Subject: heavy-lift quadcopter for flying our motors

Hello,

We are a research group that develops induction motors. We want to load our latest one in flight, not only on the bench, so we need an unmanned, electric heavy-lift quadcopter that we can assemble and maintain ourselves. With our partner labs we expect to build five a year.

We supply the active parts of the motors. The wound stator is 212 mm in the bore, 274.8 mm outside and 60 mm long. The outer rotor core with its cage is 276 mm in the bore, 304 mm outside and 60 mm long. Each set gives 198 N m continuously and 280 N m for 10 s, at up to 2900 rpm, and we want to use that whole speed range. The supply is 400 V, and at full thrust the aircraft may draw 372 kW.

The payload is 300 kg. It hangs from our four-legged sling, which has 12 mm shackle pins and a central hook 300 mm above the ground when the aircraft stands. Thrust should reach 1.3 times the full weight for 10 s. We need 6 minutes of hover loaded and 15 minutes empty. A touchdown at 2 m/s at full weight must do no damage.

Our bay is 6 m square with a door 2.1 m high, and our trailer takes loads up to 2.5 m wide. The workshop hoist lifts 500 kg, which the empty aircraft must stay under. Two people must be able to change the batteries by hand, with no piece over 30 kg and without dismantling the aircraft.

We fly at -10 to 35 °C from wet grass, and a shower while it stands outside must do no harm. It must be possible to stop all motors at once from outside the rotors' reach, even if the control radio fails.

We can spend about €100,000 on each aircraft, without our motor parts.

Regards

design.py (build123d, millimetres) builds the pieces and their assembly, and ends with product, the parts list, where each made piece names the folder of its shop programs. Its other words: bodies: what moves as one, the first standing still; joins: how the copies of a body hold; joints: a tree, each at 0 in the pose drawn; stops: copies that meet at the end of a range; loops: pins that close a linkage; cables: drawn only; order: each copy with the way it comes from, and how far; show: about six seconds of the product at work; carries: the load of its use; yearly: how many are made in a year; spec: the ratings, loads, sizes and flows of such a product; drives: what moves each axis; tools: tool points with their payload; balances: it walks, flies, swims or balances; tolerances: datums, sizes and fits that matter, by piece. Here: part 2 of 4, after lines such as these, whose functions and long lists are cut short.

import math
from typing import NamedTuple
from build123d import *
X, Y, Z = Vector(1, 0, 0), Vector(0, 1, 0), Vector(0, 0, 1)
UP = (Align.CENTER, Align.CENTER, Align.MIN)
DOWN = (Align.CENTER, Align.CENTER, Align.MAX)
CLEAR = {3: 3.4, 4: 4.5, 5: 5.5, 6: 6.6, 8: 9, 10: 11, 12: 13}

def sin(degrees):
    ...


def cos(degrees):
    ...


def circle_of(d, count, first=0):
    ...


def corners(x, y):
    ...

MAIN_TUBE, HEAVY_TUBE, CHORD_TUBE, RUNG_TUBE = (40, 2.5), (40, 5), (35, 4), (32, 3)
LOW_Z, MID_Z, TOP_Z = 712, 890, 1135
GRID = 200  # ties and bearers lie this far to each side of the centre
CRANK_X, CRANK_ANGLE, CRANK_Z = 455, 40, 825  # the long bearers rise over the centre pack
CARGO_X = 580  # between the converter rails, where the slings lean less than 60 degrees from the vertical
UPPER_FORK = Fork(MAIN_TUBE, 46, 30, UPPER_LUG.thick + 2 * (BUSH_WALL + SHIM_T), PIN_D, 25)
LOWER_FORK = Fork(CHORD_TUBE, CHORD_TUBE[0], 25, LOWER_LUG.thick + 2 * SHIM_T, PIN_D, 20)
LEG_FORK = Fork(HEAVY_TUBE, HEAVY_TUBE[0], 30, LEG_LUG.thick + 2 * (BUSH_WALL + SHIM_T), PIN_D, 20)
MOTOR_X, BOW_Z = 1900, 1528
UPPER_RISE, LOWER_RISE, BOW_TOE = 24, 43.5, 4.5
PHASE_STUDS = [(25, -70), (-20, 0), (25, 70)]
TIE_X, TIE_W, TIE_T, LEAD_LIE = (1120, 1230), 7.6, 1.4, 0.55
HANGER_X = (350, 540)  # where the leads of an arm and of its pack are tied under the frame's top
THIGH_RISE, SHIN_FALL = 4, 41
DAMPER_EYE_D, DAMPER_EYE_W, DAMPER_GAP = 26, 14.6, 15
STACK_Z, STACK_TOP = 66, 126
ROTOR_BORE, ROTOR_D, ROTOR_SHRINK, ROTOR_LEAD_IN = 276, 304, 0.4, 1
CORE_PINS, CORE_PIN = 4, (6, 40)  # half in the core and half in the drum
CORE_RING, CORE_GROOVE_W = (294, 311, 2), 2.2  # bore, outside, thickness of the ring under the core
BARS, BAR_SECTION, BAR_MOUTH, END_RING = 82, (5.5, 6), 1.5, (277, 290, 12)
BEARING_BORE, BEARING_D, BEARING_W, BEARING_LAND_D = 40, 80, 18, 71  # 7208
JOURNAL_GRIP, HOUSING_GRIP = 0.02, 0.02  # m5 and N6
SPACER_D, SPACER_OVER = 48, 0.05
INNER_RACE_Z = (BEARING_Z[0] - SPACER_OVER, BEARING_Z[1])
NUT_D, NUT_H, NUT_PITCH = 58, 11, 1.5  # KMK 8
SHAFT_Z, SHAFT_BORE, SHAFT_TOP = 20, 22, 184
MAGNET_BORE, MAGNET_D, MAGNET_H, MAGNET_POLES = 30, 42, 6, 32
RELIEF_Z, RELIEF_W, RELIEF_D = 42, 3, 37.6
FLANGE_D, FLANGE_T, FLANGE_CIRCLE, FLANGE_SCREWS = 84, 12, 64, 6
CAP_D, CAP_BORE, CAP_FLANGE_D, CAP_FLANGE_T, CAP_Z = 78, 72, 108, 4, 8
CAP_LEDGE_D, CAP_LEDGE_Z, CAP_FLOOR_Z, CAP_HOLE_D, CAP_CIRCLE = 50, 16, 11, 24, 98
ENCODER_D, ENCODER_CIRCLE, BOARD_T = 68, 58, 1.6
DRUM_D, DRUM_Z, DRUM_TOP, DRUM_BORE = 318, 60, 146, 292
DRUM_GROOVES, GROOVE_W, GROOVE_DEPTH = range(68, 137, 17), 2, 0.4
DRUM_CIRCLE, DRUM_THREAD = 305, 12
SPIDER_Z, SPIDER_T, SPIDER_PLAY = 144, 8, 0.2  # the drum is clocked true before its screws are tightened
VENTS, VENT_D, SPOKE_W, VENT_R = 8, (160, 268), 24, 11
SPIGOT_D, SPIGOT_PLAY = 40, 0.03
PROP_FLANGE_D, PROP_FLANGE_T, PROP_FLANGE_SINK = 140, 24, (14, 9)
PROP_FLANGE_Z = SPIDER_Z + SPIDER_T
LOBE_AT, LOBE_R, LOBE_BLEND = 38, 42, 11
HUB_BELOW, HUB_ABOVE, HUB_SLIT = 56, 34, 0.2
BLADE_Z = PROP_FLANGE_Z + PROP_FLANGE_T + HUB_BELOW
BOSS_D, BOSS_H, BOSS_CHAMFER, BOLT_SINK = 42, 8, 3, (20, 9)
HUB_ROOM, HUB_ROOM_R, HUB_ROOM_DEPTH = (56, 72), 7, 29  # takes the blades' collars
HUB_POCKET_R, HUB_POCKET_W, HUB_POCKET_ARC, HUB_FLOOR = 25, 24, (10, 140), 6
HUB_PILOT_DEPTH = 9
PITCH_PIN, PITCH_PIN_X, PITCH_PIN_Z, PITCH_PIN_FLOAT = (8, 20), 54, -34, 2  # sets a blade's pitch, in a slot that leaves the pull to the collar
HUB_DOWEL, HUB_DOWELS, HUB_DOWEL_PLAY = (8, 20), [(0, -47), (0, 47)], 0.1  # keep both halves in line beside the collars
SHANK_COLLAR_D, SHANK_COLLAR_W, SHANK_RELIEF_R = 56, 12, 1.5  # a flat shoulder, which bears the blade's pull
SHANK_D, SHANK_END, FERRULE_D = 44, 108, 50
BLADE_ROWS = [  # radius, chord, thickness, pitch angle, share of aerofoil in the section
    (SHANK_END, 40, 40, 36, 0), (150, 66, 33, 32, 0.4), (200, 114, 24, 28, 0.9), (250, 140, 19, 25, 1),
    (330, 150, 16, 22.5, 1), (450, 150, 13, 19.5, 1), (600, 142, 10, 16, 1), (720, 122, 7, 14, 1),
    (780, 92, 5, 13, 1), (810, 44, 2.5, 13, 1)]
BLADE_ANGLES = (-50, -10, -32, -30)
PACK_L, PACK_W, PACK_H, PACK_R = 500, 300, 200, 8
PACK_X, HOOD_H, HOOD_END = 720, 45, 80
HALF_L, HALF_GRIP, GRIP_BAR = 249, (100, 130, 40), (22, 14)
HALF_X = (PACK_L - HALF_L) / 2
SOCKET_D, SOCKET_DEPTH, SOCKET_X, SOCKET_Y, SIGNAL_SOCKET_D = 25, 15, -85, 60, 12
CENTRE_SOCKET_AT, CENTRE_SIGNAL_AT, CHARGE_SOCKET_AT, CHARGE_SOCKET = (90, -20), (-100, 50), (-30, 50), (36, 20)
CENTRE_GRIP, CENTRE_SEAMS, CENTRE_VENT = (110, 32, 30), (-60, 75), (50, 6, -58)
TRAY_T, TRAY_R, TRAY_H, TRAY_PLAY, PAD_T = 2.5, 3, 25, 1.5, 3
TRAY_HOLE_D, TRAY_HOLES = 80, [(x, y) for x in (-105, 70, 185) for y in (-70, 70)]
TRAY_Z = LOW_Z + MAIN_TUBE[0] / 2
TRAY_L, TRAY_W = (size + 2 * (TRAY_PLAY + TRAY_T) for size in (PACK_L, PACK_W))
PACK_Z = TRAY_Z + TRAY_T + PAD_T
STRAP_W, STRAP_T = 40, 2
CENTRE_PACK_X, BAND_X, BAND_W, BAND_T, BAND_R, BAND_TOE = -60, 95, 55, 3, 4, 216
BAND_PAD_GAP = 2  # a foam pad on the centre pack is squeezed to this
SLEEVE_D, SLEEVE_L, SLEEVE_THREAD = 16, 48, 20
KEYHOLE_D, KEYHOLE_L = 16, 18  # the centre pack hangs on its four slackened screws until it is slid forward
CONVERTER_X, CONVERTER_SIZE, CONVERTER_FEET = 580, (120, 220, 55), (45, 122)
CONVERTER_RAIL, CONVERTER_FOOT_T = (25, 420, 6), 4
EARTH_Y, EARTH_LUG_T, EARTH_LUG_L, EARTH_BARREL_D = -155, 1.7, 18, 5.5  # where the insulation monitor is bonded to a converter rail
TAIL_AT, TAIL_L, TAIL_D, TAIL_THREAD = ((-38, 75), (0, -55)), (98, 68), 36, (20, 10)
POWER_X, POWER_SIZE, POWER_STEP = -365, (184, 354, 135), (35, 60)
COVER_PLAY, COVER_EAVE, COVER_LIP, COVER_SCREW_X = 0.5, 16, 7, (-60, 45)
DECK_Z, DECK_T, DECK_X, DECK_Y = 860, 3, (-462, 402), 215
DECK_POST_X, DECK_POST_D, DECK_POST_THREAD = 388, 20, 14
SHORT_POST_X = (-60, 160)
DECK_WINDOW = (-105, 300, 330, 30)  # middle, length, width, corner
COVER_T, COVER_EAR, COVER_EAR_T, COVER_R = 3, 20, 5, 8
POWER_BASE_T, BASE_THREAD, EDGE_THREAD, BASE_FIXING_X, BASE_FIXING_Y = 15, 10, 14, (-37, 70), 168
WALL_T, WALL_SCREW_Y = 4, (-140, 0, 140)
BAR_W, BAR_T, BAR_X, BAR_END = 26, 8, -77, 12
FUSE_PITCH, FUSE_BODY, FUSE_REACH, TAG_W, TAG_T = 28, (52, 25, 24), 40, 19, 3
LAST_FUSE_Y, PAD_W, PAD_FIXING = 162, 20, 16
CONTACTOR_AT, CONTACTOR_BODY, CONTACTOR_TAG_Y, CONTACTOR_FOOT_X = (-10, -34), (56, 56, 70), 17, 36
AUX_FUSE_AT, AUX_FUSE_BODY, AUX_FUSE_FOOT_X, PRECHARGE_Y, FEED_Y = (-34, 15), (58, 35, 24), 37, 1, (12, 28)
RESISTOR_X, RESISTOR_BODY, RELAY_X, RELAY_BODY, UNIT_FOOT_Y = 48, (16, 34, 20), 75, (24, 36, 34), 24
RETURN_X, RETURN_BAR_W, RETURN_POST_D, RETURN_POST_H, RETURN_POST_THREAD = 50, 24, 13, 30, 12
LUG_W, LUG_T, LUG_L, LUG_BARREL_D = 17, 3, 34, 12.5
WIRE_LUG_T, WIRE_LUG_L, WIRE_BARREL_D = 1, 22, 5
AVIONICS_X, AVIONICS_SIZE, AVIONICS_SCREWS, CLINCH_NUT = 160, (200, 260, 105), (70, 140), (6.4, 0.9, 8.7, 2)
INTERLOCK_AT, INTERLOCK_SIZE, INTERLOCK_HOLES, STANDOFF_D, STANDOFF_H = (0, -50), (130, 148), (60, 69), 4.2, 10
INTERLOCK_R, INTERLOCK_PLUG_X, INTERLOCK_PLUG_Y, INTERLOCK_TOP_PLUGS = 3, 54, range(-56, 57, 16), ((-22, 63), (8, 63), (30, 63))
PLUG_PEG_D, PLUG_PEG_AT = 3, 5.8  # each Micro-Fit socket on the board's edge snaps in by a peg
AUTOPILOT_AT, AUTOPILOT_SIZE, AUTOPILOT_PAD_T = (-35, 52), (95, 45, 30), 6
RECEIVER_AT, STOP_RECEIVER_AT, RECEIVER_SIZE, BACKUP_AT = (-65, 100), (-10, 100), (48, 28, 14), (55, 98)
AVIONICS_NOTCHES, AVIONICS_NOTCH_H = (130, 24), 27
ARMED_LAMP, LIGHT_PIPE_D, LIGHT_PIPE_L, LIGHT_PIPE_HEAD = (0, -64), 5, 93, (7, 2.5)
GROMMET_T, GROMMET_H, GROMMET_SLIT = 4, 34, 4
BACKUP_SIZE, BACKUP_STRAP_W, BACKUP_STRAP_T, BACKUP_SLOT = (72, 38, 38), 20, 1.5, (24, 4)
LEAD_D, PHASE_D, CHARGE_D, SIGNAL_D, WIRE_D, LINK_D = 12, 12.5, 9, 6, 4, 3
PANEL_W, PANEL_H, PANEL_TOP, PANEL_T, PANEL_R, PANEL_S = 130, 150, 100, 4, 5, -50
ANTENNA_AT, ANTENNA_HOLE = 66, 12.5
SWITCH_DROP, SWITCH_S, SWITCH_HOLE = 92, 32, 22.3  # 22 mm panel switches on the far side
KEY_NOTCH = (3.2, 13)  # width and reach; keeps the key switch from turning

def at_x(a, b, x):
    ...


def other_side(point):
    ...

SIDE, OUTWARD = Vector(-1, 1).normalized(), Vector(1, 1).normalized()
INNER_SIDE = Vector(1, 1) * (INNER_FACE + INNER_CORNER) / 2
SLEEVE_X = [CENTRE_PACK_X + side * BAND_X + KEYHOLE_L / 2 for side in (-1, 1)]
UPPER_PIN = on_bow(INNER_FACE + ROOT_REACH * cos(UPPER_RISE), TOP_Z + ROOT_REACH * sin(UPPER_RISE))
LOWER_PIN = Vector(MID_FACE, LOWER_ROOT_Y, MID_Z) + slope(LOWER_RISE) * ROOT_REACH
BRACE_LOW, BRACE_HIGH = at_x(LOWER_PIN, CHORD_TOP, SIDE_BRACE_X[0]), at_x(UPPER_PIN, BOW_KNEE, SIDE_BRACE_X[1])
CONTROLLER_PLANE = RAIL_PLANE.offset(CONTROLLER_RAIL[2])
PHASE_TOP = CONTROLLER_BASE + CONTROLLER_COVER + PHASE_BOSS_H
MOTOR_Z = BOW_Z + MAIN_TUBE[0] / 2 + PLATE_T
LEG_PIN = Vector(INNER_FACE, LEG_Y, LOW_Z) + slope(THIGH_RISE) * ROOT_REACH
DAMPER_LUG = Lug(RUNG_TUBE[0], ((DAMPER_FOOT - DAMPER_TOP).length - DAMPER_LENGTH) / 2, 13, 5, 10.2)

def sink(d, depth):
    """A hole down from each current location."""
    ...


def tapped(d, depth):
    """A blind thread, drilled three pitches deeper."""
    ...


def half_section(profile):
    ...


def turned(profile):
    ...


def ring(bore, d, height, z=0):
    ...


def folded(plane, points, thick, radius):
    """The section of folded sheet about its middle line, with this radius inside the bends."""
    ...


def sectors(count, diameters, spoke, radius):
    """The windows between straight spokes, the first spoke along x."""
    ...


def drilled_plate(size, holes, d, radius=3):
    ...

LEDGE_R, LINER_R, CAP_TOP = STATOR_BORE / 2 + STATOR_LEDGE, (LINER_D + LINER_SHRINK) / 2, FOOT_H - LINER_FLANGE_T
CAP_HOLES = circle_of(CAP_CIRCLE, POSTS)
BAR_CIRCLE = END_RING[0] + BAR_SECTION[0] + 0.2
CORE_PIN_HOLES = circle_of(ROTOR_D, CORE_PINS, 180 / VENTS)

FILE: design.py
def make_rotor_cage():
    with BuildPart() as cage:
        add([ring(*END_RING, z) for z in (STACK_Z - END_RING[2], STACK_TOP)])
        with BuildSketch(Plane.XY.offset(STACK_Z)):
            with PolarLocations(BAR_CIRCLE / 2, BARS):
                Rectangle(*BAR_SECTION)
        extrude(amount=STACK_TOP - STACK_Z)
    return cage.part


def make_core_ring():
    return ring(*CORE_RING, STACK_Z - CORE_RING[2])


def ball_track(play, end_play):
    r, w = (BEARING_BORE + BEARING_D) / 4 + play, BEARING_W
    return [(r - 3, 0), (r - 3, w / 4 - end_play), (r + 3, w / 4 - end_play), (r + 3, 3 * w / 4 + end_play), (r - 3, 3 * w / 4 + end_play), (r - 3, w)]


def make_bearing_inner_ring():
    r, w = BEARING_BORE / 2, BEARING_W
    return turned([(r, 0.5), (r + 0.5, 0), *ball_track(0, 0), (r + 0.5, w), (r, w - 0.5)])


def make_bearing_outer_ring():
    track, r, w = ball_track(0.02, 0.02 + SPACER_OVER), BEARING_D / 2, BEARING_W
    seal = r - 6
    return turned([(r, 0.5), (r - 0.5, 0), (seal, 0), (seal, 1), (track[0][0], 1), *track[1:-1], (track[0][0], w - 1), (seal, w - 1), (seal, w), (r - 0.5, w), (r, w - 0.5)])


SPACER_L, SPACER_BORE = INNER_RACE_Z[1] - INNER_RACE_Z[0] - BEARING_W, BEARING_BORE + 0.2
SPACER_OUTSIDE = [(SPACER_D / 2 - 0.5, 0), (SPACER_D / 2, 0.5), (SPACER_D / 2, SPACER_L - 0.5), (SPACER_D / 2 - 0.5, SPACER_L)]
SPACER_INSIDE = [(SPACER_BORE / 2 + 0.5, SPACER_L), (SPACER_BORE / 2, SPACER_L - 0.5), (SPACER_BORE / 2, 0.5), (SPACER_BORE / 2 + 0.5, 0)]


def make_bearing_spacer():
    return turned(SPACER_OUTSIDE + SPACER_INSIDE)


JOURNAL_R, THREAD_Z, FLANGE_Z = (BEARING_BORE + JOURNAL_GRIP) / 2, SHAFT_Z + MAGNET_H, SPIDER_Z - FLANGE_T
SHAFT_LOWER = [(MAGNET_BORE / 2 - 0.55, SHAFT_Z), (MAGNET_BORE / 2 - 0.05, SHAFT_Z + 0.5), (MAGNET_BORE / 2 - 0.05, THREAD_Z), (BEARING_BORE / 2 - 1.2, THREAD_Z),
               (BEARING_BORE / 2, THREAD_Z + 1.2), (BEARING_BORE / 2, RELIEF_Z), (JOURNAL_R, RELIEF_Z + RELIEF_W), (JOURNAL_R, STACK_TOP), (SPACER_D / 2, STACK_TOP),
               (SPACER_D / 2, FLANGE_Z), (FLANGE_D / 2 - 0.5, FLANGE_Z), (FLANGE_D / 2, FLANGE_Z + 0.5)]
SHAFT_UPPER = [(FLANGE_D / 2, SPIDER_Z - 0.5), (FLANGE_D / 2 - 0.5, SPIDER_Z), ((SPIGOT_D - SPIGOT_PLAY) / 2, SPIDER_Z), ((SPIGOT_D - SPIGOT_PLAY) / 2, SHAFT_TOP - 1),
               (SPIGOT_D / 2 - 1, SHAFT_TOP)]
FLANGE_HOLES = circle_of(FLANGE_CIRCLE, FLANGE_SCREWS)


def make_shaft():
    with BuildPart() as shaft:
        revolve(half_section(SHAFT_LOWER + SHAFT_UPPER + [(SHAFT_BORE / 2, SHAFT_TOP), (SHAFT_BORE / 2, SHAFT_Z)]), Axis.Z)
        add(ring(RELIEF_D, SPACER_D, RELIEF_W, RELIEF_Z), mode=Mode.SUBTRACT)
        with Locations((0, 0, SPIDER_Z)), Locations(*FLANGE_HOLES):
            sink(8, FLANGE_T)
    return shaft.part


def make_shaft_nut():
    with BuildPart() as nut:
        revolve(half_section([(BEARING_BORE / 2, 0), (NUT_D / 2, 0), (NUT_D / 2, NUT_H - 2.5), (NUT_D / 2 - 4, NUT_H), (BEARING_BORE / 2, NUT_H)]), Axis.Z)
        with PolarLocations(NUT_D / 2, 4):
            Box(5, 6, NUT_H, align=UP, mode=Mode.SUBTRACT)
    return nut.part


def make_encoder_magnet():
    r = MAGNET_BORE / 2
    return turned([(r, SHAFT_Z), (MAGNET_D / 2, SHAFT_Z), (MAGNET_D / 2, THREAD_Z), (r + 0.5, THREAD_Z), (r, THREAD_Z - 0.5)])


CAP_OUTSIDE = [(CAP_D / 2 - 1, CAP_Z), (CAP_D / 2, CAP_Z + 1), (CAP_D / 2, CAP_TOP - CAP_FLANGE_T), (CAP_FLANGE_D / 2, CAP_TOP - CAP_FLANGE_T), (CAP_FLANGE_D / 2, CAP_TOP)]
CAP_INSIDE = [(CAP_BORE / 2 + 0.5, CAP_TOP), (CAP_BORE / 2, CAP_TOP - 0.5), (CAP_BORE / 2, CAP_LEDGE_Z), (CAP_LEDGE_D / 2, CAP_LEDGE_Z), (CAP_LEDGE_D / 2, CAP_FLOOR_Z),
              (CAP_HOLE_D / 2, CAP_FLOOR_Z), (CAP_HOLE_D / 2, CAP_Z)]
ENCODER_HOLES = circle_of(ENCODER_CIRCLE, 2, 90)


def make_encoder_cap():
    with BuildPart() as cap:
        revolve(half_section(CAP_OUTSIDE + CAP_INSIDE), Axis.Z)
        with Locations(*CAP_HOLES):
            Hole(CLEAR[4] / 2)
        with Locations(*ENCODER_HOLES):
            Hole(1.5)
    return cap.part


def make_encoder_board():
    with BuildPart() as board:
        Cylinder(ENCODER_D / 2, BOARD_T, align=UP)
        with Locations(*ENCODER_HOLES):
            Hole(1.6)
    return board.part


DRUM_SEAT_D = ROTOR_D - ROTOR_SHRINK
DRUM_HOLES = circle_of(DRUM_CIRCLE, VENTS)
CORE_PIN_TOP = STACK_Z + CORE_PIN[1] + 0.5


def make_rotor_drum():
    r, seat, bore = DRUM_D / 2, DRUM_SEAT_D / 2, DRUM_BORE / 2
    with BuildPart() as drum:
        revolve(half_section([(seat + 1, DRUM_Z), (r - 1, DRUM_Z), (r, DRUM_Z + 1), (r, DRUM_TOP), (bore + 0.5, DRUM_TOP), (bore, DRUM_TOP - 0.5), (bore, STACK_TOP),
                              (seat, STACK_TOP), (seat, DRUM_Z + 1)]), Axis.Z)
        add([ring(DRUM_D - 2 * GROOVE_DEPTH, DRUM_D + 2, GROOVE_W, z) for z in DRUM_GROOVES], mode=Mode.SUBTRACT)
        add(ring(*CORE_RING[:2], CORE_GROOVE_W, STACK_Z - CORE_GROOVE_W), mode=Mode.SUBTRACT)
        with Locations((0, 0, CORE_PIN_TOP)), Locations(*CORE_PIN_HOLES):
            sink(CORE_PIN[0], CORE_PIN_TOP - DRUM_Z)
        with Locations((0, 0, DRUM_TOP)), Locations(*DRUM_HOLES):
            tapped(5, DRUM_THREAD)
    return drum.part


def make_rotor_spider():
    r, pilot = DRUM_D / 2, (DRUM_BORE - SPIDER_PLAY) / 2
    with BuildPart() as spider:
        revolve(half_section([(SPIGOT_D / 2, SPIDER_Z + 0.5), (SPIGOT_D / 2 + 0.5, SPIDER_Z), (pilot, SPIDER_Z), (pilot, DRUM_TOP), (r, DRUM_TOP), (r, PROP_FLANGE_Z), (SPIGOT_D / 2, PROP_FLANGE_Z)]), Axis.Z)
        extrude(Plane.XY.offset(SPIDER_Z) * sectors(VENTS, VENT_D, SPOKE_W, VENT_R), SPIDER_T, Z, mode=Mode.SUBTRACT)
        with Locations(*DRUM_HOLES):
            Hole(CLEAR[5] / 2)
        with Locations(*FLANGE_HOLES):
            Hole(CLEAR[8] / 2)
    return spider.part

PROP_FLANGE_OUTSIDE = [(PROP_FLANGE_D / 2 - 1, 0), (PROP_FLANGE_D / 2, 1), (PROP_FLANGE_D / 2, PROP_FLANGE_T - 1), (PROP_FLANGE_D / 2 - 1, PROP_FLANGE_T)]
PROP_FLANGE_INSIDE = [(SPIGOT_D / 2 + 0.5, PROP_FLANGE_T), (SPIGOT_D / 2, PROP_FLANGE_T - 0.5), (SPIGOT_D / 2, 1), (SPIGOT_D / 2 + 1, 0)]
HUB_BOLTS = corners(LOBE_AT, LOBE_AT)


def make_propeller_flange():
    with BuildPart() as flange:
        revolve(half_section(PROP_FLANGE_OUTSIDE + PROP_FLANGE_INSIDE), Axis.Z)
        with Locations((0, 0, PROP_FLANGE_T)), Locations(*FLANGE_HOLES):
            sink(CLEAR[8], PROP_FLANGE_T)
            sink(*PROP_FLANGE_SINK)
        with Locations(*HUB_BOLTS):
            Hole(6)
    return flange.part


# ---------------------------------------------------------------- propeller
def hub_outline():
    with BuildSketch() as outline:
        with GridLocations(2 * LOBE_AT, 0, 2, 1):
            SlotCenterToCenter(2 * LOBE_AT, 2 * LOBE_R, rotation=90)
        fillet(outline.vertices().filter_by(lambda v: abs(v.X) < 1), LOBE_BLEND)
    return outline.sketch


def hub_pockets():
    first, last = HUB_POCKET_ARC
    with BuildSketch() as pockets:
        SlotArc(CenterArc((LOBE_AT, LOBE_AT), HUB_POCKET_R, first, last - first, mode=Mode.PRIVATE), HUB_POCKET_W)
        mirror(about=Plane.YZ)
        mirror(about=Plane.XZ)
    return pockets.sketch


def hub_half(height, way):
    """One half of the clamp, from the slit up or down."""
    with BuildPart() as half:
        extrude(Plane.XY.offset(way * HUB_SLIT / 2) * hub_outline(), height - HUB_SLIT / 2, Z * way)
        extrude(hub_pockets(), height - HUB_FLOOR, Z * way, mode=Mode.SUBTRACT)
        with BuildSketch():
            RectangleRounded(*HUB_ROOM, HUB_ROOM_R)
        extrude(amount=way * HUB_ROOM_DEPTH, mode=Mode.SUBTRACT)
        Cylinder(SHANK_D / 2, 2 * SHANK_END, rotation=(0, 90, 0), mode=Mode.SUBTRACT)
        with Locations(*HUB_BOLTS):
            Hole(CLEAR[12] / 2)
    return half.part


def make_hub_lower_half():
    with BuildPart() as half:
        add(hub_half(HUB_BELOW, -1))
        with Locations((0, 0, HUB_PILOT_DEPTH - HUB_BELOW)):
            sink(SPIGOT_D, HUB_PILOT_DEPTH)
        chamfer(half.edges().filter_by(GeomType.CIRCLE).filter_by(lambda e: e.radius == SPIGOT_D / 2).sort_by(Axis.Z)[0], 0.5)
        with Locations((-PITCH_PIN_X, 0), (PITCH_PIN_X, 0)):
            sink(PITCH_PIN[0], -PITCH_PIN_Z)
            sink(PITCH_PIN[0] - 0.2, 2 - PITCH_PIN_Z)
        with Locations(*HUB_DOWELS):
            sink(HUB_DOWEL[0], HUB_DOWEL[1] / 2)
            sink(HUB_DOWEL[0] - 0.2, HUB_DOWEL[1] / 2 + 2)
    return half.part


def make_hub_upper_half():
    with BuildPart() as half:
        add(hub_half(HUB_ABOVE, 1))
        with Locations((0, 0, HUB_ABOVE)), Locations(*HUB_BOLTS):
            Cylinder(BOSS_D / 2, BOSS_H, align=UP)
        chamfer(half.edges().group_by(Axis.Z)[-1], BOSS_CHAMFER)
        with Locations((0, 0, HUB_ABOVE + BOSS_H)), Locations(*HUB_BOLTS):
            sink(*BOLT_SINK)
        with Locations(*HUB_DOWELS):
            Cylinder((HUB_DOWEL[0] + HUB_DOWEL_PLAY) / 2, HUB_DOWEL[1] / 2 + 2, align=UP, mode=Mode.SUBTRACT)
    return half.part


def make_blade_shank():
    inner, r, collar, ferrule = HUB_ROOM[0] / 2, SHANK_D / 2, SHANK_COLLAR_D / 2, FERRULE_D / 2
    outer = LOBE_AT + LOBE_R + 3
    profile = [(inner - SHANK_COLLAR_W, 0), (inner - SHANK_COLLAR_W, collar), (inner, collar), (inner, r), (outer, r), (outer, ferrule),
               (outer + 10, ferrule), (outer + 12, r), (SHANK_END, r - 1), (SHANK_END, 0)]
    with BuildPart() as shank:
        revolve(half_section(profile), Axis.X)
        with Locations((inner + SHANK_RELIEF_R / 2, 0)):
            Torus(r + SHANK_RELIEF_R / 2, SHANK_RELIEF_R, rotation=(0, 90, 0), mode=Mode.SUBTRACT)
        with BuildSketch(Plane.XY.offset(PITCH_PIN_Z + PITCH_PIN[1] + 1)), Locations((PITCH_PIN_X - PITCH_PIN_FLOAT / 2, 0)):
            SlotCenterToCenter(PITCH_PIN_FLOAT, PITCH_PIN[0] + 0.04)
        extrude(amount=-r, mode=Mode.SUBTRACT)
    return shank.part


def blade(hand):
    """Along x; hand is 1 for a blade that turns anticlockwise, seen from above."""
    with BuildPart() as part:
        for radius, chord, thick, pitch, foil in BLADE_ROWS:
            around = [(chord / 2 * cos(a) - 0.12 * foil * chord, thick / 2 * sin(a) * (1 + 0.45 * foil * cos(a)) + 0.035 * foil * chord * sin(a) ** 2) for a in range(0, 360, 20)]
            with BuildSketch(Plane.YZ.offset(radius)):
                with BuildLine():
                    points = [(hand * (u * cos(pitch) - v * sin(pitch)), u * sin(pitch) + v * cos(pitch)) for u, v in around]
                    add(Edge.make_spline([Vector(p) for p in points], periodic=True, parameters=list(range(len(points) + 1))))
                make_face()
        loft()
    return part.part


def make_anticlockwise_blade():
    return blade(1)


def make_clockwise_blade():
    return blade(-1)


# ---------------------------------------------------------------- batteries
def hood_blank():
    with BuildPart() as hood:
        with Locations((0, 0, PACK_H)):
            Box(HALF_L, TRAY_W, HOOD_H, align=DOWN)
        with Locations((HALF_L / 2 - HOOD_END / 2, 0, PACK_H)):
            Box(HOOD_END, TRAY_W, PACK_H - TRAY_H - 10, align=DOWN)
    return hood.part


def make_pack_case():
    with BuildPart() as case:
        Box(HALF_L, PACK_W, PACK_H - HOOD_H, align=UP)
        fillet(case.edges() - case.edges().group_by(Axis.Z)[-1], PACK_R)
        add(hood_blank(), mode=Mode.SUBTRACT)
    return case.part


HALF_SOCKETS = [(SOCKET_X, side * SOCKET_Y) for side in (1, -1)]  # plus, minus


def make_pack_hood():
    with BuildPart() as hood:
        add(hood_blank())
        fillet(hood.edges().filter_by(Axis.X).group_by(Axis.Z)[-1], TRAY_T + TRAY_R)
        with Locations((HALF_L / 2, 0, PACK_H / 2 + 25)):  # the hand hold
            Box(60, 120, 36, mode=Mode.SUBTRACT)
        with Locations((0, 0, PACK_H)):  # the sunk handle
            Box(*HALF_GRIP, align=DOWN, mode=Mode.SUBTRACT)
            Box(GRIP_BAR[0], HALF_GRIP[1], GRIP_BAR[1], align=DOWN)
            with Locations(*HALF_SOCKETS):
                sink(SOCKET_D, SOCKET_DEPTH)
            with Locations((SOCKET_X, 0)):
                sink(SIGNAL_SOCKET_D, SOCKET_DEPTH)
    return hood.part


def on_pack_end(side, y, z):
    """A place on one of the centre pack's end faces, with its x along the pack's y."""
    return Plane((side * PACK_L / 2, y, z), Y, X * side).location


CENTRE_SOCKETS = [on_pack_end(-1, side * CENTRE_SOCKET_AT[0], CENTRE_SOCKET_AT[1]) for side in (1, -1)]  # plus, minus
CHARGE_SOCKETS, CENTRE_SIGNAL = [on_pack_end(side, *CHARGE_SOCKET_AT) for side in (1, -1)], on_pack_end(-1, *CENTRE_SIGNAL_AT)


def make_centre_pack():
    with BuildPart() as pack:
        Box(PACK_L, PACK_W, PACK_H)
        fillet(pack.edges(), PACK_R)
        with BuildSketch(*[Plane.XY.offset(z) for z in CENTRE_SEAMS]):
            Rectangle(PACK_L, PACK_W)
            RectangleRounded(PACK_L - 3, PACK_W - 3, PACK_R - 1.5, mode=Mode.SUBTRACT)
        extrude(amount=2, mode=Mode.SUBTRACT)
        with GridLocations(2 * BAND_X, 0, 2, 1), GridLocations(BAND_W + 9, 0, 2, 1):  # ribs on each side of the bands
            Box(8, PACK_W + 2 * BAND_T, PACK_H - 4 * PACK_R)
        with Locations(on_pack_end(-1, 0, CENTRE_VENT[2])):
            Cylinder(CENTRE_VENT[0] / 2, 2 * CENTRE_VENT[1])
        with Locations(on_pack_end(-1, 0, 0), on_pack_end(1, 0, 0)):  # hand grips
            Box(*CENTRE_GRIP, align=DOWN, mode=Mode.SUBTRACT)
        with Locations(*CENTRE_SOCKETS):
            sink(SOCKET_D, SOCKET_DEPTH)
        with Locations(CENTRE_SIGNAL):
            sink(SIGNAL_SOCKET_D, SOCKET_DEPTH)
        with Locations(*CHARGE_SOCKETS):
            Box(*CHARGE_SOCKET, SOCKET_DEPTH, align=DOWN, mode=Mode.SUBTRACT)
    return pack.part


PLUG_H, PLUG_GRIP = 40, 0.04


def round_plug(d, nose):
    r = d / 2
    return turned([(0, -SOCKET_DEPTH), (r - 1, -SOCKET_DEPTH), (r, 1 - SOCKET_DEPTH), (r, 0), (r + 4, 0), (r + 4, PLUG_H - 16), (nose, PLUG_H), (0, PLUG_H)])


def make_pack_plug():
    return round_plug(SOCKET_D, 9.5)


def make_signal_plug():
    return round_plug(SIGNAL_SOCKET_D, 7.5)


def make_charge_plug():
    with BuildPart() as plug:
        Box(CHARGE_SOCKET[0], CHARGE_SOCKET[1] + PLUG_GRIP, SOCKET_DEPTH, align=DOWN)
        chamfer(plug.edges().group_by(Axis.Z)[0], 1)
        with BuildSketch():
            RectangleRounded(CHARGE_SOCKET[0] + 8, CHARGE_SOCKET[1] + 8, 5)
        extrude(amount=PLUG_H)
    return plug.part


def make_pack_pad():
    return drilled_plate((PACK_L - 2 * PACK_R, PACK_W - 2 * PACK_R, PAD_T), TRAY_HOLES, TRAY_HOLE_D, PACK_R)


def make_pack_strap():
    height, radius = PACK_Z + PACK_H - TRAY_Z, TRAY_T + TRAY_R
    with BuildPart() as strap:
        with BuildSketch(Plane.YZ):
            with Locations((0, height / 2)):
                RectangleRounded(TRAY_W + 2 * STRAP_T, height + 2 * STRAP_T, radius + STRAP_T)
                RectangleRounded(TRAY_W, height, radius, mode=Mode.SUBTRACT)
        extrude(amount=STRAP_W / 2, both=True)
        with Locations((0, 0, height + STRAP_T)):  # the cam buckle
            Box(STRAP_W + 10, 60, 12, align=UP)
    return strap.part


BAND_H = PACK_H + BAND_PAD_GAP
BAND_LINE = [(BAND_TOE, -BAND_T / 2), ((PACK_W + BAND_T) / 2, -BAND_T / 2), ((PACK_W + BAND_T) / 2, -BAND_H - BAND_T / 2)]
BAND_LINE += [(-y, z) for y, z in reversed(BAND_LINE)]
BAND_HOLES = [(KEYHOLE_L / 2, -GRID), (KEYHOLE_L / 2, GRID)]


def keyholes(y):
    with BuildSketch() as holes:
        with GridLocations(0, 2 * y, 1, 2):
            SlotCenterToCenter(KEYHOLE_L, CLEAR[8])
            with Locations((-KEYHOLE_L / 2, 0)):
                Circle(KEYHOLE_D / 2)
    return holes.sketch


def make_pack_band():
    with BuildPart() as band:
        extrude(folded(Plane.YZ, BAND_LINE, BAND_T, BAND_R), BAND_W / 2, both=True)
        extrude(keyholes(GRID), -BAND_T, mode=Mode.SUBTRACT)
    return band.part


def make_band_bar():
    return drilled_plate((BAND_W, 2 * BAND_TOE, BAND_T), BAND_HOLES, CLEAR[8])


def make_band_pad():
    return drilled_plate((BAND_W, PACK_W - 2 * PACK_R, PAD_T), [], 0)


def make_converter():
    length, width, height = CONVERTER_SIZE
    with BuildPart() as converter:
        Box(length, width, height, align=DOWN)
        fillet(converter.edges().group_by(Axis.Z)[0], 5)
        with Locations((0, 0, -height)), GridLocations(12, 0, 8, 1):
            Box(6, width, 8, align=UP, mode=Mode.SUBTRACT)
        with Locations(*[Pos(x, y, -height) * Rot(180, 0, 0) for x, y in TAIL_AT]):
            Cylinder(TAIL_D / 2 - 2, 9, align=DOWN)
            sink(TAIL_THREAD[0], TAIL_THREAD[1] + 2)
        with BuildSketch():
            RectangleRounded(length, 2 * CONVERTER_FEET[1] + 16, 5)
            with Locations(*corners(*CONVERTER_FEET)):
                Circle(CLEAR[4] / 2, mode=Mode.SUBTRACT)
        extrude(amount=-CONVERTER_FOOT_T)
    return converter.part


def sleeved_tail(length):
    """The thick sleeve that a service plug hangs by, under its threaded gland."""
    r, (thread, tip) = TAIL_D / 2, TAIL_THREAD
    return turned([(0, tip), (thread / 2, tip), (thread / 2, 0), (r - 3, 0), (r - 3, -10), (r, -14), (r, 24 - length), (r - 3, 14 - length), (r - 3, -length), (0, -length)])


def make_long_tail():
    return sleeved_tail(TAIL_L[0])


def make_short_tail():
    return sleeved_tail(TAIL_L[1])


def make_gland_plug():
    thread, tip = TAIL_THREAD
    return socket_screw([(0, -tip), (thread / 2 - 1, -tip), (thread / 2, 1 - tip), (thread / 2, 0), (thread / 2 + 2.5, 0), (thread / 2 + 2.5, 4), (0, 4)], 4, 10, 6)


def make_service_plug():
    with BuildPart() as plug:
        with BuildSketch():
            RectangleRounded(60, 32, 6)
        extrude(amount=-75)
        with BuildSketch(Plane.XY.offset(-75)):
            with Locations((-6, 0)):
                RectangleRounded(44, 26, 5)
        extrude(amount=-28)
        with Locations(*[Pos(x, 0, -103) * Rot(180, 0, 0) for x in (-17, 5)]):
            sink(16, 24)
    return plug.part


# ---------------------------------------------------------------- deck, power box and avionics
DECK_TOP = DECK_Z + DECK_T
LONG_POSTS, SHORT_POSTS = corners(DECK_POST_X, GRID), [(x, y) for y in (GRID, -GRID) for x in SHORT_POST_X]
DECK_HOLES = LONG_POSTS + SHORT_POSTS
BASE_FIXINGS = [(x, side * BASE_FIXING_Y) for x in BASE_FIXING_X for side in (-1, 1)]
BASE_HOLES, AVIONICS_HOLES = [(POWER_X + x, y) for x, y in BASE_FIXINGS], [(AVIONICS_X + x, y) for x, y in corners(*AVIONICS_SCREWS)]
STANDOFF_HOLES = [(AVIONICS_X + INTERLOCK_AT[0] + x, INTERLOCK_AT[1] + y) for x, y in corners(*INTERLOCK_HOLES)]


def make_deck():
    with BuildPart() as deck:
        with BuildSketch():
            with Locations((sum(DECK_X) / 2, 0)):
                RectangleRounded(DECK_X[1] - DECK_X[0], 2 * DECK_Y, 12)
            with Locations((DECK_WINDOW[0], 0)):
                RectangleRounded(*DECK_WINDOW[1:], mode=Mode.SUBTRACT)
            with Locations((POWER_X, 0)):
                RectangleRounded(POWER_SIZE[0] - 30, POWER_SIZE[1] - 44, 12, mode=Mode.SUBTRACT)
            with Locations((AVIONICS_X + BACKUP_AT[0], BACKUP_AT[1])), GridLocations(0, BACKUP_SIZE[1] + BACKUP_SLOT[1], 1, 2):
                SlotOverall(BACKUP_SLOT[0] + 2, BACKUP_SLOT[1], mode=Mode.SUBTRACT)
            for holes, d in ((DECK_HOLES, CLEAR[6]), (BASE_HOLES, CLEAR[5]), (AVIONICS_HOLES, CLINCH_NUT[0]), (STANDOFF_HOLES, STANDOFF_D)):
                with Locations(*holes):
                    Circle(d / 2, mode=Mode.SUBTRACT)
        extrude(amount=DECK_T)
    return deck.part


# In the power box, from the middle of its base: each fuse runs forward from a bar at the back to a pad of its own
BRANCH_Y, PACK_Y = [FUSE_PITCH * i - LAST_FUSE_Y for i in range(4)], [LAST_FUSE_Y - FUSE_PITCH * i for i in reversed(range(5))]
FUSE_Y, FUSE_X, PAD_X = BRANCH_Y + PACK_Y, BAR_X + FUSE_REACH, BAR_X + 2 * FUSE_REACH
FUSE_BAR_STUDS = [(BAR_X, y) for y in (CONTACTOR_AT[1] - CONTACTOR_TAG_Y, *BRANCH_Y)]
PACK_BAR_STUDS = [(BAR_X, y) for y in (CONTACTOR_AT[1] + CONTACTOR_TAG_Y, AUX_FUSE_AT[1], *PACK_Y)]
FUSE_BAR_HOLES, PACK_BAR_HOLES = ([(BAR_X, row[0] + FUSE_PITCH / 2), (BAR_X, row[-1] - FUSE_PITCH / 2)] for row in (BRANCH_Y, PACK_Y))
FUSE_PAD_STUDS, FUSE_PAD_HOLE = [(PAD_X, y) for y in FUSE_Y], (PAD_FIXING, 0)
RESISTOR_AT, RELAY_AT = (RESISTOR_X, CONTACTOR_AT[1]), (RELAY_X, CONTACTOR_AT[1])
CONTACTOR_FEET, AUX_FUSE_FEET, UNIT_FEET = [(-CONTACTOR_FOOT_X, 0), (CONTACTOR_FOOT_X, 0)], [(AUX_FUSE_FOOT_X, 0)], [(0, -UNIT_FOOT_Y), (0, UNIT_FOOT_Y)]
FOOTED = [(CONTACTOR_AT, CONTACTOR_FEET), (AUX_FUSE_AT, AUX_FUSE_FEET), (RESISTOR_AT, UNIT_FEET), (RELAY_AT, UNIT_FEET), *((at, [FUSE_PAD_HOLE]) for at in FUSE_PAD_STUDS)]
BASE_THREADS = FUSE_BAR_HOLES + PACK_BAR_HOLES + [(x + foot_x, y + foot_y) for (x, y), feet in FOOTED for foot_x, foot_y in feet]
BASE_STUD_HOLES = FUSE_BAR_STUDS + PACK_BAR_STUDS + FUSE_PAD_STUDS
RETURN_POSTS = [(RETURN_X, side * (LAST_FUSE_Y - FUSE_PITCH / 2)) for side in (-1, 1)]
RETURN_STUDS, FEED_STUDS = ([(RETURN_X, y) for y in row] for row in (FUSE_Y, FEED_Y))
POWER_BASE_SIZE, WALL_X = (*POWER_SIZE[:2], POWER_BASE_T), POWER_SIZE[0] / 2
COVER_THREADS = [Plane((x, side * POWER_SIZE[1] / 2, POWER_BASE_T / 2), z_dir=Y * side) for x in COVER_SCREW_X for side in (-1, 1)]
WALL_THREADS = [Plane((WALL_X, y, POWER_BASE_T / 2), z_dir=X) for y in WALL_SCREW_Y]
STUD_POCKET = (10, 6)
FOOT_T = BAR_T


def make_power_base():
    with BuildPart() as base:
        add(drilled_plate(POWER_BASE_SIZE, RETURN_POSTS, 6, COVER_R - COVER_T))
        with Locations((0, 0, POWER_BASE_T)), Locations(*BASE_THREADS):  # blind, as the bars' screws are live
            tapped(4, BASE_THREAD)
        with Locations((0, 0, POWER_BASE_T)), Locations(*BASE_STUD_HOLES):
            sink(*STUD_POCKET)
        with Locations(*[Plane((x, y, 0), z_dir=-Z) for x, y in BASE_FIXINGS]):  # blind too, so that no earthed metal reaches the top
            tapped(5, BASE_THREAD - 2)
        for threads, d in ((COVER_THREADS, 5), (WALL_THREADS, 4)):
            with Locations(*threads):
                tapped(d, EDGE_THREAD)
    return base.part


def bus_bar(outline, studs, holes, hole_d=CLEAR[4]):
    with BuildPart() as bar:
        with BuildSketch() as flat:
            Polygon(*outline, align=None)
            fillet(flat.vertices(), 3)
        extrude(amount=BAR_T)
        with Locations(*studs):
            Hole(4)
        with Locations(*holes):
            Hole(hole_d / 2)
    return bar.part


def oblong(x0, y0, x1, y1):
    return [(x0, y0), (x1, y0), (x1, y1), (x0, y1)]


def make_fuse_bar():
    return bus_bar(oblong(BAR_X - BAR_W / 2, -LAST_FUSE_Y - BAR_END, BAR_X + BAR_W / 2, FUSE_BAR_STUDS[0][1] + PAD_W / 2), FUSE_BAR_STUDS, FUSE_BAR_HOLES)


def make_pack_bar():
    return bus_bar(oblong(BAR_X - BAR_W / 2, PACK_BAR_STUDS[0][1] - PAD_W / 2, BAR_X + BAR_W / 2, LAST_FUSE_Y + BAR_END), PACK_BAR_STUDS, PACK_BAR_HOLES)


def make_fuse_pad():
    return bus_bar(oblong(-BAR_END, -PAD_W / 2, PAD_FIXING + 7, PAD_W / 2), [(0, 0)], [FUSE_PAD_HOLE])


def make_return_bar():
    end = LAST_FUSE_Y + BAR_END
    return bus_bar(oblong(RETURN_X - RETURN_BAR_W / 2, -end, RETURN_X + RETURN_BAR_W / 2, end), RETURN_STUDS + FEED_STUDS, RETURN_POSTS, CLEAR[6])


def make_bar_insulator():
    with BuildPart() as post:
        with BuildSketch():
            RegularPolygon(RETURN_POST_D / 2, 6, major_radius=False)
        extrude(amount=RETURN_POST_H)
        Cylinder(3, RETURN_POST_THREAD, align=DOWN)
        with Locations((0, 0, RETURN_POST_H)):
            sink(6, RETURN_POST_THREAD)
    return post.part


def with_tags(body, studs):
    """A body on the base, with a flat tag along x to each stud."""
    with BuildPart() as unit:
        with BuildSketch():
            RectangleRounded(body[0], body[1], 4)
        extrude(amount=body[2])
        with BuildSketch(Plane.XY.offset(BAR_T)):
            for x, y in studs:
                SlotCenterPoint((x / 2, y), (x, y), TAG_W)
            with Locations(*studs):
                Circle(CLEAR[8] / 2, mode=Mode.SUBTRACT)
        extrude(amount=TAG_T)
    return unit.part


def with_feet(body, holes):
    """A body with a screw foot for each hole; the feet point along x, or along y if they lie on that axis."""
    with BuildPart() as unit:
        add(body)
        with BuildSketch():
            for x, y in holes:
                SlotCenterPoint((0.7 * x, y) if x else (0, 0.7 * y), (x, y), 10)
            with Locations(*holes):
                Circle(CLEAR[4] / 2, mode=Mode.SUBTRACT)
        extrude(amount=FOOT_T)
    return unit.part


def make_traction_fuse():
    return with_tags(FUSE_BODY, [(-FUSE_REACH, 0), (FUSE_REACH, 0)])


def make_contactor():
    return with_feet(with_tags(CONTACTOR_BODY, [(BAR_X - CONTACTOR_AT[0], side * CONTACTOR_TAG_Y) for side in (-1, 1)]), CONTACTOR_FEET)


def make_precharge_resistor():
    return with_feet(Box(*RESISTOR_BODY, align=UP), UNIT_FEET)


def make_precharge_relay():
    return with_feet(Box(*RELAY_BODY, align=UP), UNIT_FEET)


def make_auxiliary_fuse():
    return with_feet(with_tags(AUX_FUSE_BODY, [(BAR_X - AUX_FUSE_AT[0], 0)]), AUX_FUSE_FEET)


def tube_lug(hole, width, thick, length, barrel, neck):
    """A flat palm about the origin, and a barrel along x from the neck to the full length."""
    with BuildPart() as terminal:
        with BuildSketch():
            SlotCenterPoint((width / 4, 0), (width / 2, 0), width)
            Circle(hole / 2, mode=Mode.SUBTRACT)
        extrude(amount=thick)
        with BuildSketch(Plane.YZ.offset(length)):
            with Locations((0, barrel / 2)):
                Circle(barrel / 2)
        extrude(amount=neck - length)
    return terminal.part


def make_cable_lug():
    return tube_lug(8.4, LUG_W, LUG_T, LUG_L, LUG_BARREL_D, 14)


def make_wire_lug():
    return tube_lug(8.4, 14, WIRE_LUG_T, WIRE_LUG_L, WIRE_BARREL_D, 10)


def make_earth_lug():
    return tube_lug(5.3, 9.5, EARTH_LUG_T, EARTH_LUG_L, EARTH_BARREL_D, 8)


PLUS_Z, RETURN_Z, FEED_RETURN_Z = BAR_T + TAG_T + LUG_BARREL_D / 2, RETURN_POST_H + BAR_T + LUG_BARREL_D / 2, RETURN_POST_H + BAR_T + WIRE_BARREL_D / 2
# The leads through the wall: place, height, diameter
PLUS_WAYS = [(y, PLUS_Z, LEAD_D) for y in FUSE_Y] + [(y, PLUS_Z, WIRE_D) for y in (*FEED_Y, CONTACTOR_AT[1])]
RETURN_WAYS = [(y, RETURN_Z, LEAD_D) for y in FUSE_Y] + [(y, FEED_RETURN_Z, WIRE_D) for y in FEED_Y] + [(CONTACTOR_AT[1], RETURN_Z, WIRE_D)]
WALL_TOP = POWER_STEP[1] - COVER_T - COVER_PLAY


def make_power_wall():
    with BuildPart() as wall:
        with BuildSketch():
            Polygon(*oblong(-POWER_SIZE[1] / 2, -POWER_BASE_T, POWER_SIZE[1] / 2, WALL_TOP), align=None)
            for y, z, d in PLUS_WAYS + RETURN_WAYS:  # wide enough for a crimped lug
                with Locations((y, z)):
                    Circle((d + LUG_W + 2 - LEAD_D) / 2, mode=Mode.SUBTRACT)
            with Locations(*[(y, -POWER_BASE_T / 2) for y in WALL_SCREW_Y]):
                Circle(CLEAR[4] / 2, mode=Mode.SUBTRACT)
        extrude(amount=WALL_T)
    return wall.part


def make_power_cover():
    """Its skirt reaches down over the base's edges, and its eave ends in a drip lip over the leads."""
    (step_x, step_z), height = POWER_STEP, POWER_SIZE[2]
    back, front, half = -WALL_X - COVER_PLAY - COVER_T, WALL_X + COVER_EAVE, POWER_SIZE[1] / 2 + COVER_PLAY + COVER_T
    with BuildPart() as hood:
        for wall, mode in ((0, Mode.ADD), (COVER_T, Mode.SUBTRACT)):
            with BuildSketch(Plane.XZ) as view:
                Polygon((back + wall, -POWER_BASE_T), (front - wall, -POWER_BASE_T), (front - wall, step_z - wall), (step_x - wall, step_z - wall),
                        (step_x - wall, height - wall), (back + wall, height - wall), align=None)
                fillet(view.vertices().filter_by(lambda v: v.Y > 1), COVER_R - wall)
            extrude(amount=half - wall, both=True, mode=mode)
        with Locations((front, 0, step_z - COVER_LIP)):
            Box(2 * COVER_R, 2 * (half - COVER_T), height, align=DOWN, mode=Mode.SUBTRACT)
        with Locations((0, 0, -POWER_BASE_T)), Locations(*COVER_THREADS):  # a pad inside bears on the base
            Cylinder(POWER_BASE_T / 2 - 1, COVER_PLAY, align=UP)
            Cylinder(CLEAR[5] / 2, 4 * COVER_T, mode=Mode.SUBTRACT)
    return hood.part


LIGHT_PIPE_AT = tuple(board + lamp for board, lamp in zip(INTERLOCK_AT, ARMED_LAMP))


def make_avionics_cover():
    length, width, height = AVIONICS_SIZE
    with BuildPart() as hood:
        for wall, mode in ((0, Mode.ADD), (COVER_T, Mode.SUBTRACT)):
            with BuildSketch(Plane.XZ) as view:
                Rectangle(length - 2 * wall, height - wall, align=(Align.CENTER, Align.MIN))
                fillet(view.vertices().group_by(Axis.Y)[-1], COVER_R - wall)
            extrude(amount=width / 2 - wall, both=True, mode=mode)
        with BuildSketch():
            RectangleRounded(length, width + 2 * COVER_EAR, COVER_R)
            Rectangle(length, width, mode=Mode.SUBTRACT)
            with Locations(*corners(*AVIONICS_SCREWS)):
                Circle(CLEAR[5] / 2, mode=Mode.SUBTRACT)
        extrude(amount=COVER_EAR_T)
        with BuildSketch(Plane.YZ):
            for (_, y), notch in zip((INTERLOCK_AT, AUTOPILOT_AT), AVIONICS_NOTCHES):
                with Locations((y, 0)):
                    RectangleRounded(notch, 2 * AVIONICS_NOTCH_H, 6)
        extrude(amount=length / 2, both=True, mode=Mode.SUBTRACT)
        with Locations((*LIGHT_PIPE_AT, height)):
            Hole(LIGHT_PIPE_D / 2, 2 * COVER_T)
    return hood.part


def make_light_pipe():
    """Shows the board's "armed" lamp on top of the cover."""
    head_d, head_h = LIGHT_PIPE_HEAD
    with BuildPart() as pipe:
        Cylinder(head_d / 2, head_h, align=UP)
        fillet(pipe.edges().group_by(Axis.Z)[-1], head_h - 0.5)
        Cylinder(LIGHT_PIPE_D / 2, LIGHT_PIPE_L, align=DOWN)
    return pipe.part


def grommet_strip(outline, leads, slit=False):
    """Rubber on a wall that grips each lead (place, height, diameter); on a cover, a slit lets it down over them."""
    with BuildPart() as strip:
        with BuildSketch() as flat:
            Polygon(*outline, align=None)
            fillet(flat.vertices(), 3)
            for x, y, d in leads:
                with Locations((x, y)):
                    Circle(d / 2, mode=Mode.SUBTRACT)
                    if slit:
                        Rectangle(GROMMET_SLIT, y, align=(Align.CENTER, Align.MAX), mode=Mode.SUBTRACT)
        extrude(amount=GROMMET_T)
    return strip.part


def make_plus_grommet():
    return grommet_strip(oblong(-POWER_SIZE[1] / 2, 3, POWER_SIZE[1] / 2, RETURN_POST_H), PLUS_WAYS)


def make_return_grommet():
    return grommet_strip(oblong(-POWER_SIZE[1] / 2, RETURN_POST_H + 1, POWER_SIZE[1] / 2, WALL_TOP), RETURN_WAYS)


BOARD_LEAD_Z, ANTENNA_LEAD_Z = STANDOFF_H - DECK_T + BOARD_T + 4, 18

def make_avionics_grommet():
    leads = [(INTERLOCK_AT[1] + y, BOARD_LEAD_Z, SIGNAL_D) for y in INTERLOCK_PLUG_Y] + [(AUTOPILOT_AT[1], ANTENNA_LEAD_Z, SIGNAL_D)]
    return grommet_strip(oblong(INTERLOCK_AT[1] - AVIONICS_NOTCHES[0] / 2 - 8, 0, AUTOPILOT_AT[1] + AVIONICS_NOTCHES[1] / 2 + 8, GROMMET_H), leads, slit=True)


def make_interlock_board():
    with BuildPart() as board:
        add(drilled_plate((*INTERLOCK_SIZE, BOARD_T), corners(*INTERLOCK_HOLES), 3.2, INTERLOCK_R))
        with Locations(*[(side * (INTERLOCK_PLUG_X + PLUG_PEG_AT), y) for side in (-1, 1) for y in INTERLOCK_PLUG_Y]):
            Hole(PLUG_PEG_D / 2)
    return board.part


def make_board_standoff():
    return ring(3, STANDOFF_D, STANDOFF_H)


def small_unit(size):
    with BuildPart() as unit:
        Box(*size, align=UP)
        fillet(unit.edges() - unit.edges().group_by(Axis.Z)[0], 3)
    return unit.part


def make_flight_controller():
    return small_unit(AUTOPILOT_SIZE)


def make_flight_controller_pad():
    return drilled_plate((*AUTOPILOT_SIZE[:2], AUTOPILOT_PAD_T), [], 0)


def make_radio_receiver():
    return small_unit(RECEIVER_SIZE)


def make_backup_battery():
    return small_unit(BACKUP_SIZE)


def make_backup_strap():
    width, height = BACKUP_SIZE[1] + 1, BACKUP_SIZE[2] + DECK_T
    with BuildPart() as strap:
        with BuildSketch(Plane.YZ):
            with Locations((0, height / 2 - DECK_T)):
                RectangleRounded(width + 2 * BACKUP_STRAP_T, height + 2 * BACKUP_STRAP_T, BACKUP_STRAP_T)
                Rectangle(width, height, mode=Mode.SUBTRACT)
        extrude(amount=BACKUP_STRAP_W / 2, both=True)
    return strap.part


def make_satellite_antenna():
    return turned([(0, -14), (6, -14), (6, 0), (29, 0), (29, 7), (25, 12), (14, 15), (0, 16)])


def switch_body(collar, depth):
    return turned([(0, -depth), (10.5, -depth), (10.5, -16), (11, -16), (11, 0), (15, 0), (15, collar - 1), (14, collar), (8, collar), (8, -10), (0, -10)])


def make_stop_button_body():
    return switch_body(11, 47)


def make_stop_button_head():
    return turned([(0, -5), (7.95, -5), (7.95, 20), (20, 20), (20, 31), (17, 36), (10, 38.5), (0, 39)])


def make_key_switch_body():
    with BuildPart() as body:
        add(switch_body(9, 45))
        with Locations((1.3 - KEY_NOTCH[1], 0, 0)):
            Box(2, KEY_NOTCH[0] - 0.4, 2, align=DOWN)
    return body.part


def make_key_switch_key():
    with BuildPart() as key:
        with Locations((0, 0, -10)):
            Cylinder(7.95, 20, align=UP)
        with BuildSketch(Plane.XZ):
            with Locations((0, 28)):
                Circle(12)
            Rectangle(9, 20, align=(Align.CENTER, Align.MIN))
        extrude(amount=1.2, both=True)
    return key.part


def make_switch_nut():
    return ring(22, 29, 6)


# ---------------------------------------------------------------- standard parts
CAP_HEADS = {3: (5.5, 2.5), 4: (7, 3), 5: (8.5, 4), 6: (10, 5), 8: (13, 6), 10: (16, 8), 12: (18, 10)}  # ISO 4762: head, key
BUTTON_HEADS = {3: (5.7, 1.65, 2), 4: (7.6, 2.2, 2.5), 5: (9.5, 2.75, 3), 8: (14, 4.4, 5)}  # ISO 7380: head, height, key
LOCK_NUTS = {5: (8, 4.7, 6.2), 8: (13, 6.8, 9.2), 10: (16, 8.4, 11.4), 12: (18, 10.8, 14.4)}  # ISO 7040: flats, hexagon, height
SHOULDER_SCREWS = {10: (8, 13, 16, 7, 5), 12: (10, 16, 18, 8, 6)}  # ISO 7379: thread, its length, head, height, key


def socket_screw(profile, top, key, depth):
    with BuildPart() as screw:
        revolve(half_section(profile), Axis.Z)
        with BuildSketch(Plane.XY.offset(top)):
            RegularPolygon(key / 2, 6, major_radius=False)
        extrude(amount=-depth, mode=Mode.SUBTRACT)
    return screw.part


def shank(d, length):
    tip = min(0.6, 0.12 * d)
    return [(0, -length), (d / 2 - tip, -length), (d / 2, tip - length), (d / 2, 0)]


def cap_screw(d, length):
    head, key = CAP_HEADS[d]
    return socket_screw([*shank(d, length), (head / 2, 0), (head / 2, 0.9 * d), (head / 2 - 0.1 * d, d), (0, d)], d, key, 0.55 * d)


def button_screw(d, length):
    head, height, key = BUTTON_HEADS[d]
    return socket_screw([*shank(d, length), (head / 2, 0), (head / 2, 0.15 * height), (0.43 * head, 0.55 * height), (0.65 * key, height), (0, height)], height, key, 0.6 * height)


def shoulder_screw(d, length):
    thread, tail, head, height, key = SHOULDER_SCREWS[d]
    top, r = length + height, d / 2 - 0.015  # the shoulder is ground to f9
    return socket_screw([*shank(thread, tail), (r, 0), (r, length), (head / 2, length), (head / 2, top - 0.7), (head / 2 - 0.7, top), (0, top)], top, key, 0.6 * height)


def hex_nut(d, flats, hexagon, height):
    with BuildPart() as nut:
        with BuildSketch():
            RegularPolygon(flats / 2, 6, major_radius=False)
        extrude(amount=hexagon)
        if height > hexagon:
            with Locations((0, 0, hexagon)):
                Cone(0.47 * flats, 0.4 * flats, height - hexagon, align=UP)
        Hole(d / 2)
    return nut.part


def lock_nut(d):
    return hex_nut(d, *LOCK_NUTS[d])


def clinch_nut(d):
    shank_d, shank_l, body_d, body_h = CLINCH_NUT
    return turned([(d / 2, -shank_l), (shank_d / 2, -shank_l), (shank_d / 2, 0), (body_d / 2, 0), (body_d / 2, body_h), (d / 2, body_h)])


def dowel(d, length):
    r, c = d / 2, d / 10
    return turned([(0, 0), (r - c, 0), (r, c), (r, length - c), (r - c, length), (0, length)])


# ---------------------------------------------------------------- where each copy lies
TURNS = [Rot(0, 0, 90 * k) for k in range(4)]
FLIP = Rot(180, 0, 0)


def mirrored(place):
    """The place, on the other side of y = 0, of a piece that is its own mirror image across its y."""
    plane = Plane(place)
    return Plane(*(other_side(v) for v in (plane.origin, plane.x_dir, plane.z_dir))).location


def pair(*places):
    return [at for place in places for at in (place, mirrored(place))]


def round_all(*places):
    return [turn * place for turn in TURNS for place in places]


def in_quarters(member):
    """Twice in each quarter of the frame, mirrored about its diagonal."""
    return round_all(member.plane.location, TURNS[1] * mirrored(member.plane.location))


def once_a_quarter(member):
    """Once in each quarter, mirrored about both arms' lines."""
    place = member.plane.location
    return [place, TURNS[2] * mirrored(place), TURNS[2] * place, mirrored(place)]


def facing(point, way):
    return Plane(point, z_dir=way).location


def lugs(pin, way, size):
    return pair(Plane(pin - way * size.reach, way, Y).location)


def forks(pin, way):
    return pair(Plane(pin, Y - way * way.Y, way).location)


def along_pin(pin, offset, way=1):
    """On both sides of a limb, this far outward of a pin's middle, and facing outward or inward."""
    return pair(facing(pin + Y * offset, Y * way))


def both_faces(pin, width):
    """On each side of a lug, and facing away from it."""
    return along_pin(pin, width / 2) + along_pin(pin, -width / 2, -1)


def spots(base, points, z=0, flip=False):
    return [base * Pos(x, y, z) * (FLIP if flip else Location()) for x, y in points]


MOTORS = round_all(Pos(MOTOR_X, 0, MOTOR_Z))
ROTORS = [Pos(motor.position) * Rot(0, 0, angle) for motor, angle in zip(MOTORS, BLADE_ANGLES)]
HUBS = [rotor * Pos(0, 0, BLADE_Z) for rotor in ROTORS]
CONTROLLERS = round_all(CONTROLLER_PLANE.location)
PACKS = round_all(Pos(PACK_X, 0, PACK_Z))
HALVES = [pack * turn * Pos(HALF_X, 0, 0) for pack in PACKS for turn in TURNS[::2]]  # outer, inner
BANDS = [Pos(x - KEYHOLE_L / 2, 0, CRANK_Z - SLEEVE_L / 2 - BAND_T) for x in SLEEVE_X]
CENTRE_PACK = Pos(CENTRE_PACK_X, 0, BANDS[0].position.Z - BAND_PAD_GAP - PACK_H / 2)
SLEEVES = [Pos(x, y, CRANK_Z) for y in (GRID, -GRID) for x in SLEEVE_X]
CONVERTERS = [Pos(side * CONVERTER_X, 0, LOW_Z - MAIN_TUBE[0] / 2 - CONVERTER_RAIL[2]) for side in (1, -1)]
LONG_TAILS = [converter * Pos(*TAIL_AT[0], -CONVERTER_SIZE[2]) for converter in CONVERTERS]
SHORT_TAIL = CONVERTERS[0] * Pos(*TAIL_AT[1], -CONVERTER_SIZE[2])
POWER = Pos(POWER_X, 0, DECK_TOP + POWER_BASE_T)
AVIONICS = Pos(AVIONICS_X, 0, DECK_TOP)
PANEL_EDGE = RUNG_TUBE[0] / 2 + PANEL_T
SWITCH_PANEL = Plane(INNER_SIDE + OUTWARD * PANEL_EDGE + Z * (TOP_Z + PANEL_EDGE), OUTWARD, Z).location
ANTENNA_PANEL = TURNS[2] * SWITCH_PANEL * Pos(0, PANEL_S, 0)
# The heading comes from the compass of the antenna over the switches, away from the power box and its heavy leads
ANTENNAS = [plate * Pos(-ANTENNA_AT, 0, 0) for plate in (ANTENNA_PANEL, SWITCH_PANEL)]
STOP, KEY = (SWITCH_PANEL * Pos(0, side * SWITCH_S, -SWITCH_DROP) * Rot(0, 90, 0) for side in (-1, 1))
DAMPER_CHEEKS = (-(DAMPER_GAP + DAMPER_LUG.thick) / 2, (DAMPER_GAP + DAMPER_LUG.thick) / 2)
DAMPER_GRIP = DAMPER_GAP + 2 * DAMPER_LUG.thick
PHASE_LUGS = [Pos(x, y, PHASE_TOP) for x, y in PHASE_STUDS]
EARTH = CONVERTERS[1] * Pos(-CONVERTER_FEET[0], EARTH_Y, 0) * FLIP
PLUS_LUGS, RETURN_LUGS = spots(POWER, FUSE_PAD_STUDS, BAR_T + TAG_T), spots(POWER, RETURN_STUDS, RETURN_POST_H + BAR_T)
WIRE_LUGS = spots(POWER, FEED_STUDS, RETURN_POST_H + BAR_T) + spots(POWER, FUSE_BAR_STUDS[:1], BAR_T + TAG_T)
POWER_BASE, POWER_WALL = POWER * Pos(0, 0, -POWER_BASE_T), POWER * Plane.YZ.offset(WALL_X).location


def on_each(bases, points, z=0, flip=False):
    return [at for base in bases for at in spots(base, points, z, flip)]


BRACE_WAY = (BRACE_LOW - BRACE_HIGH).normalized()
TIES = [Plane(at_x(BRACE_LOW, BRACE_HIGH, x), BRACE_WAY * BRACE_WAY.Y - Y, BRACE_WAY).location for x in TIE_X]
HANGERS = [Plane((x, GRID, TOP_Z), -Z, X).location for x in HANGER_X]
CARGO_PLACES = [Plane((x, y, LOW_Z), -Z, (y, -x, 0)).location for x, y in corners(CARGO_X, GRID)]
ROOTS = ((UPPER_PIN, UPPER_FORK, UPPER_RISE), (LOWER_PIN, LOWER_FORK, LOWER_RISE), (LEG_PIN, LEG_FORK, THIGH_RISE))
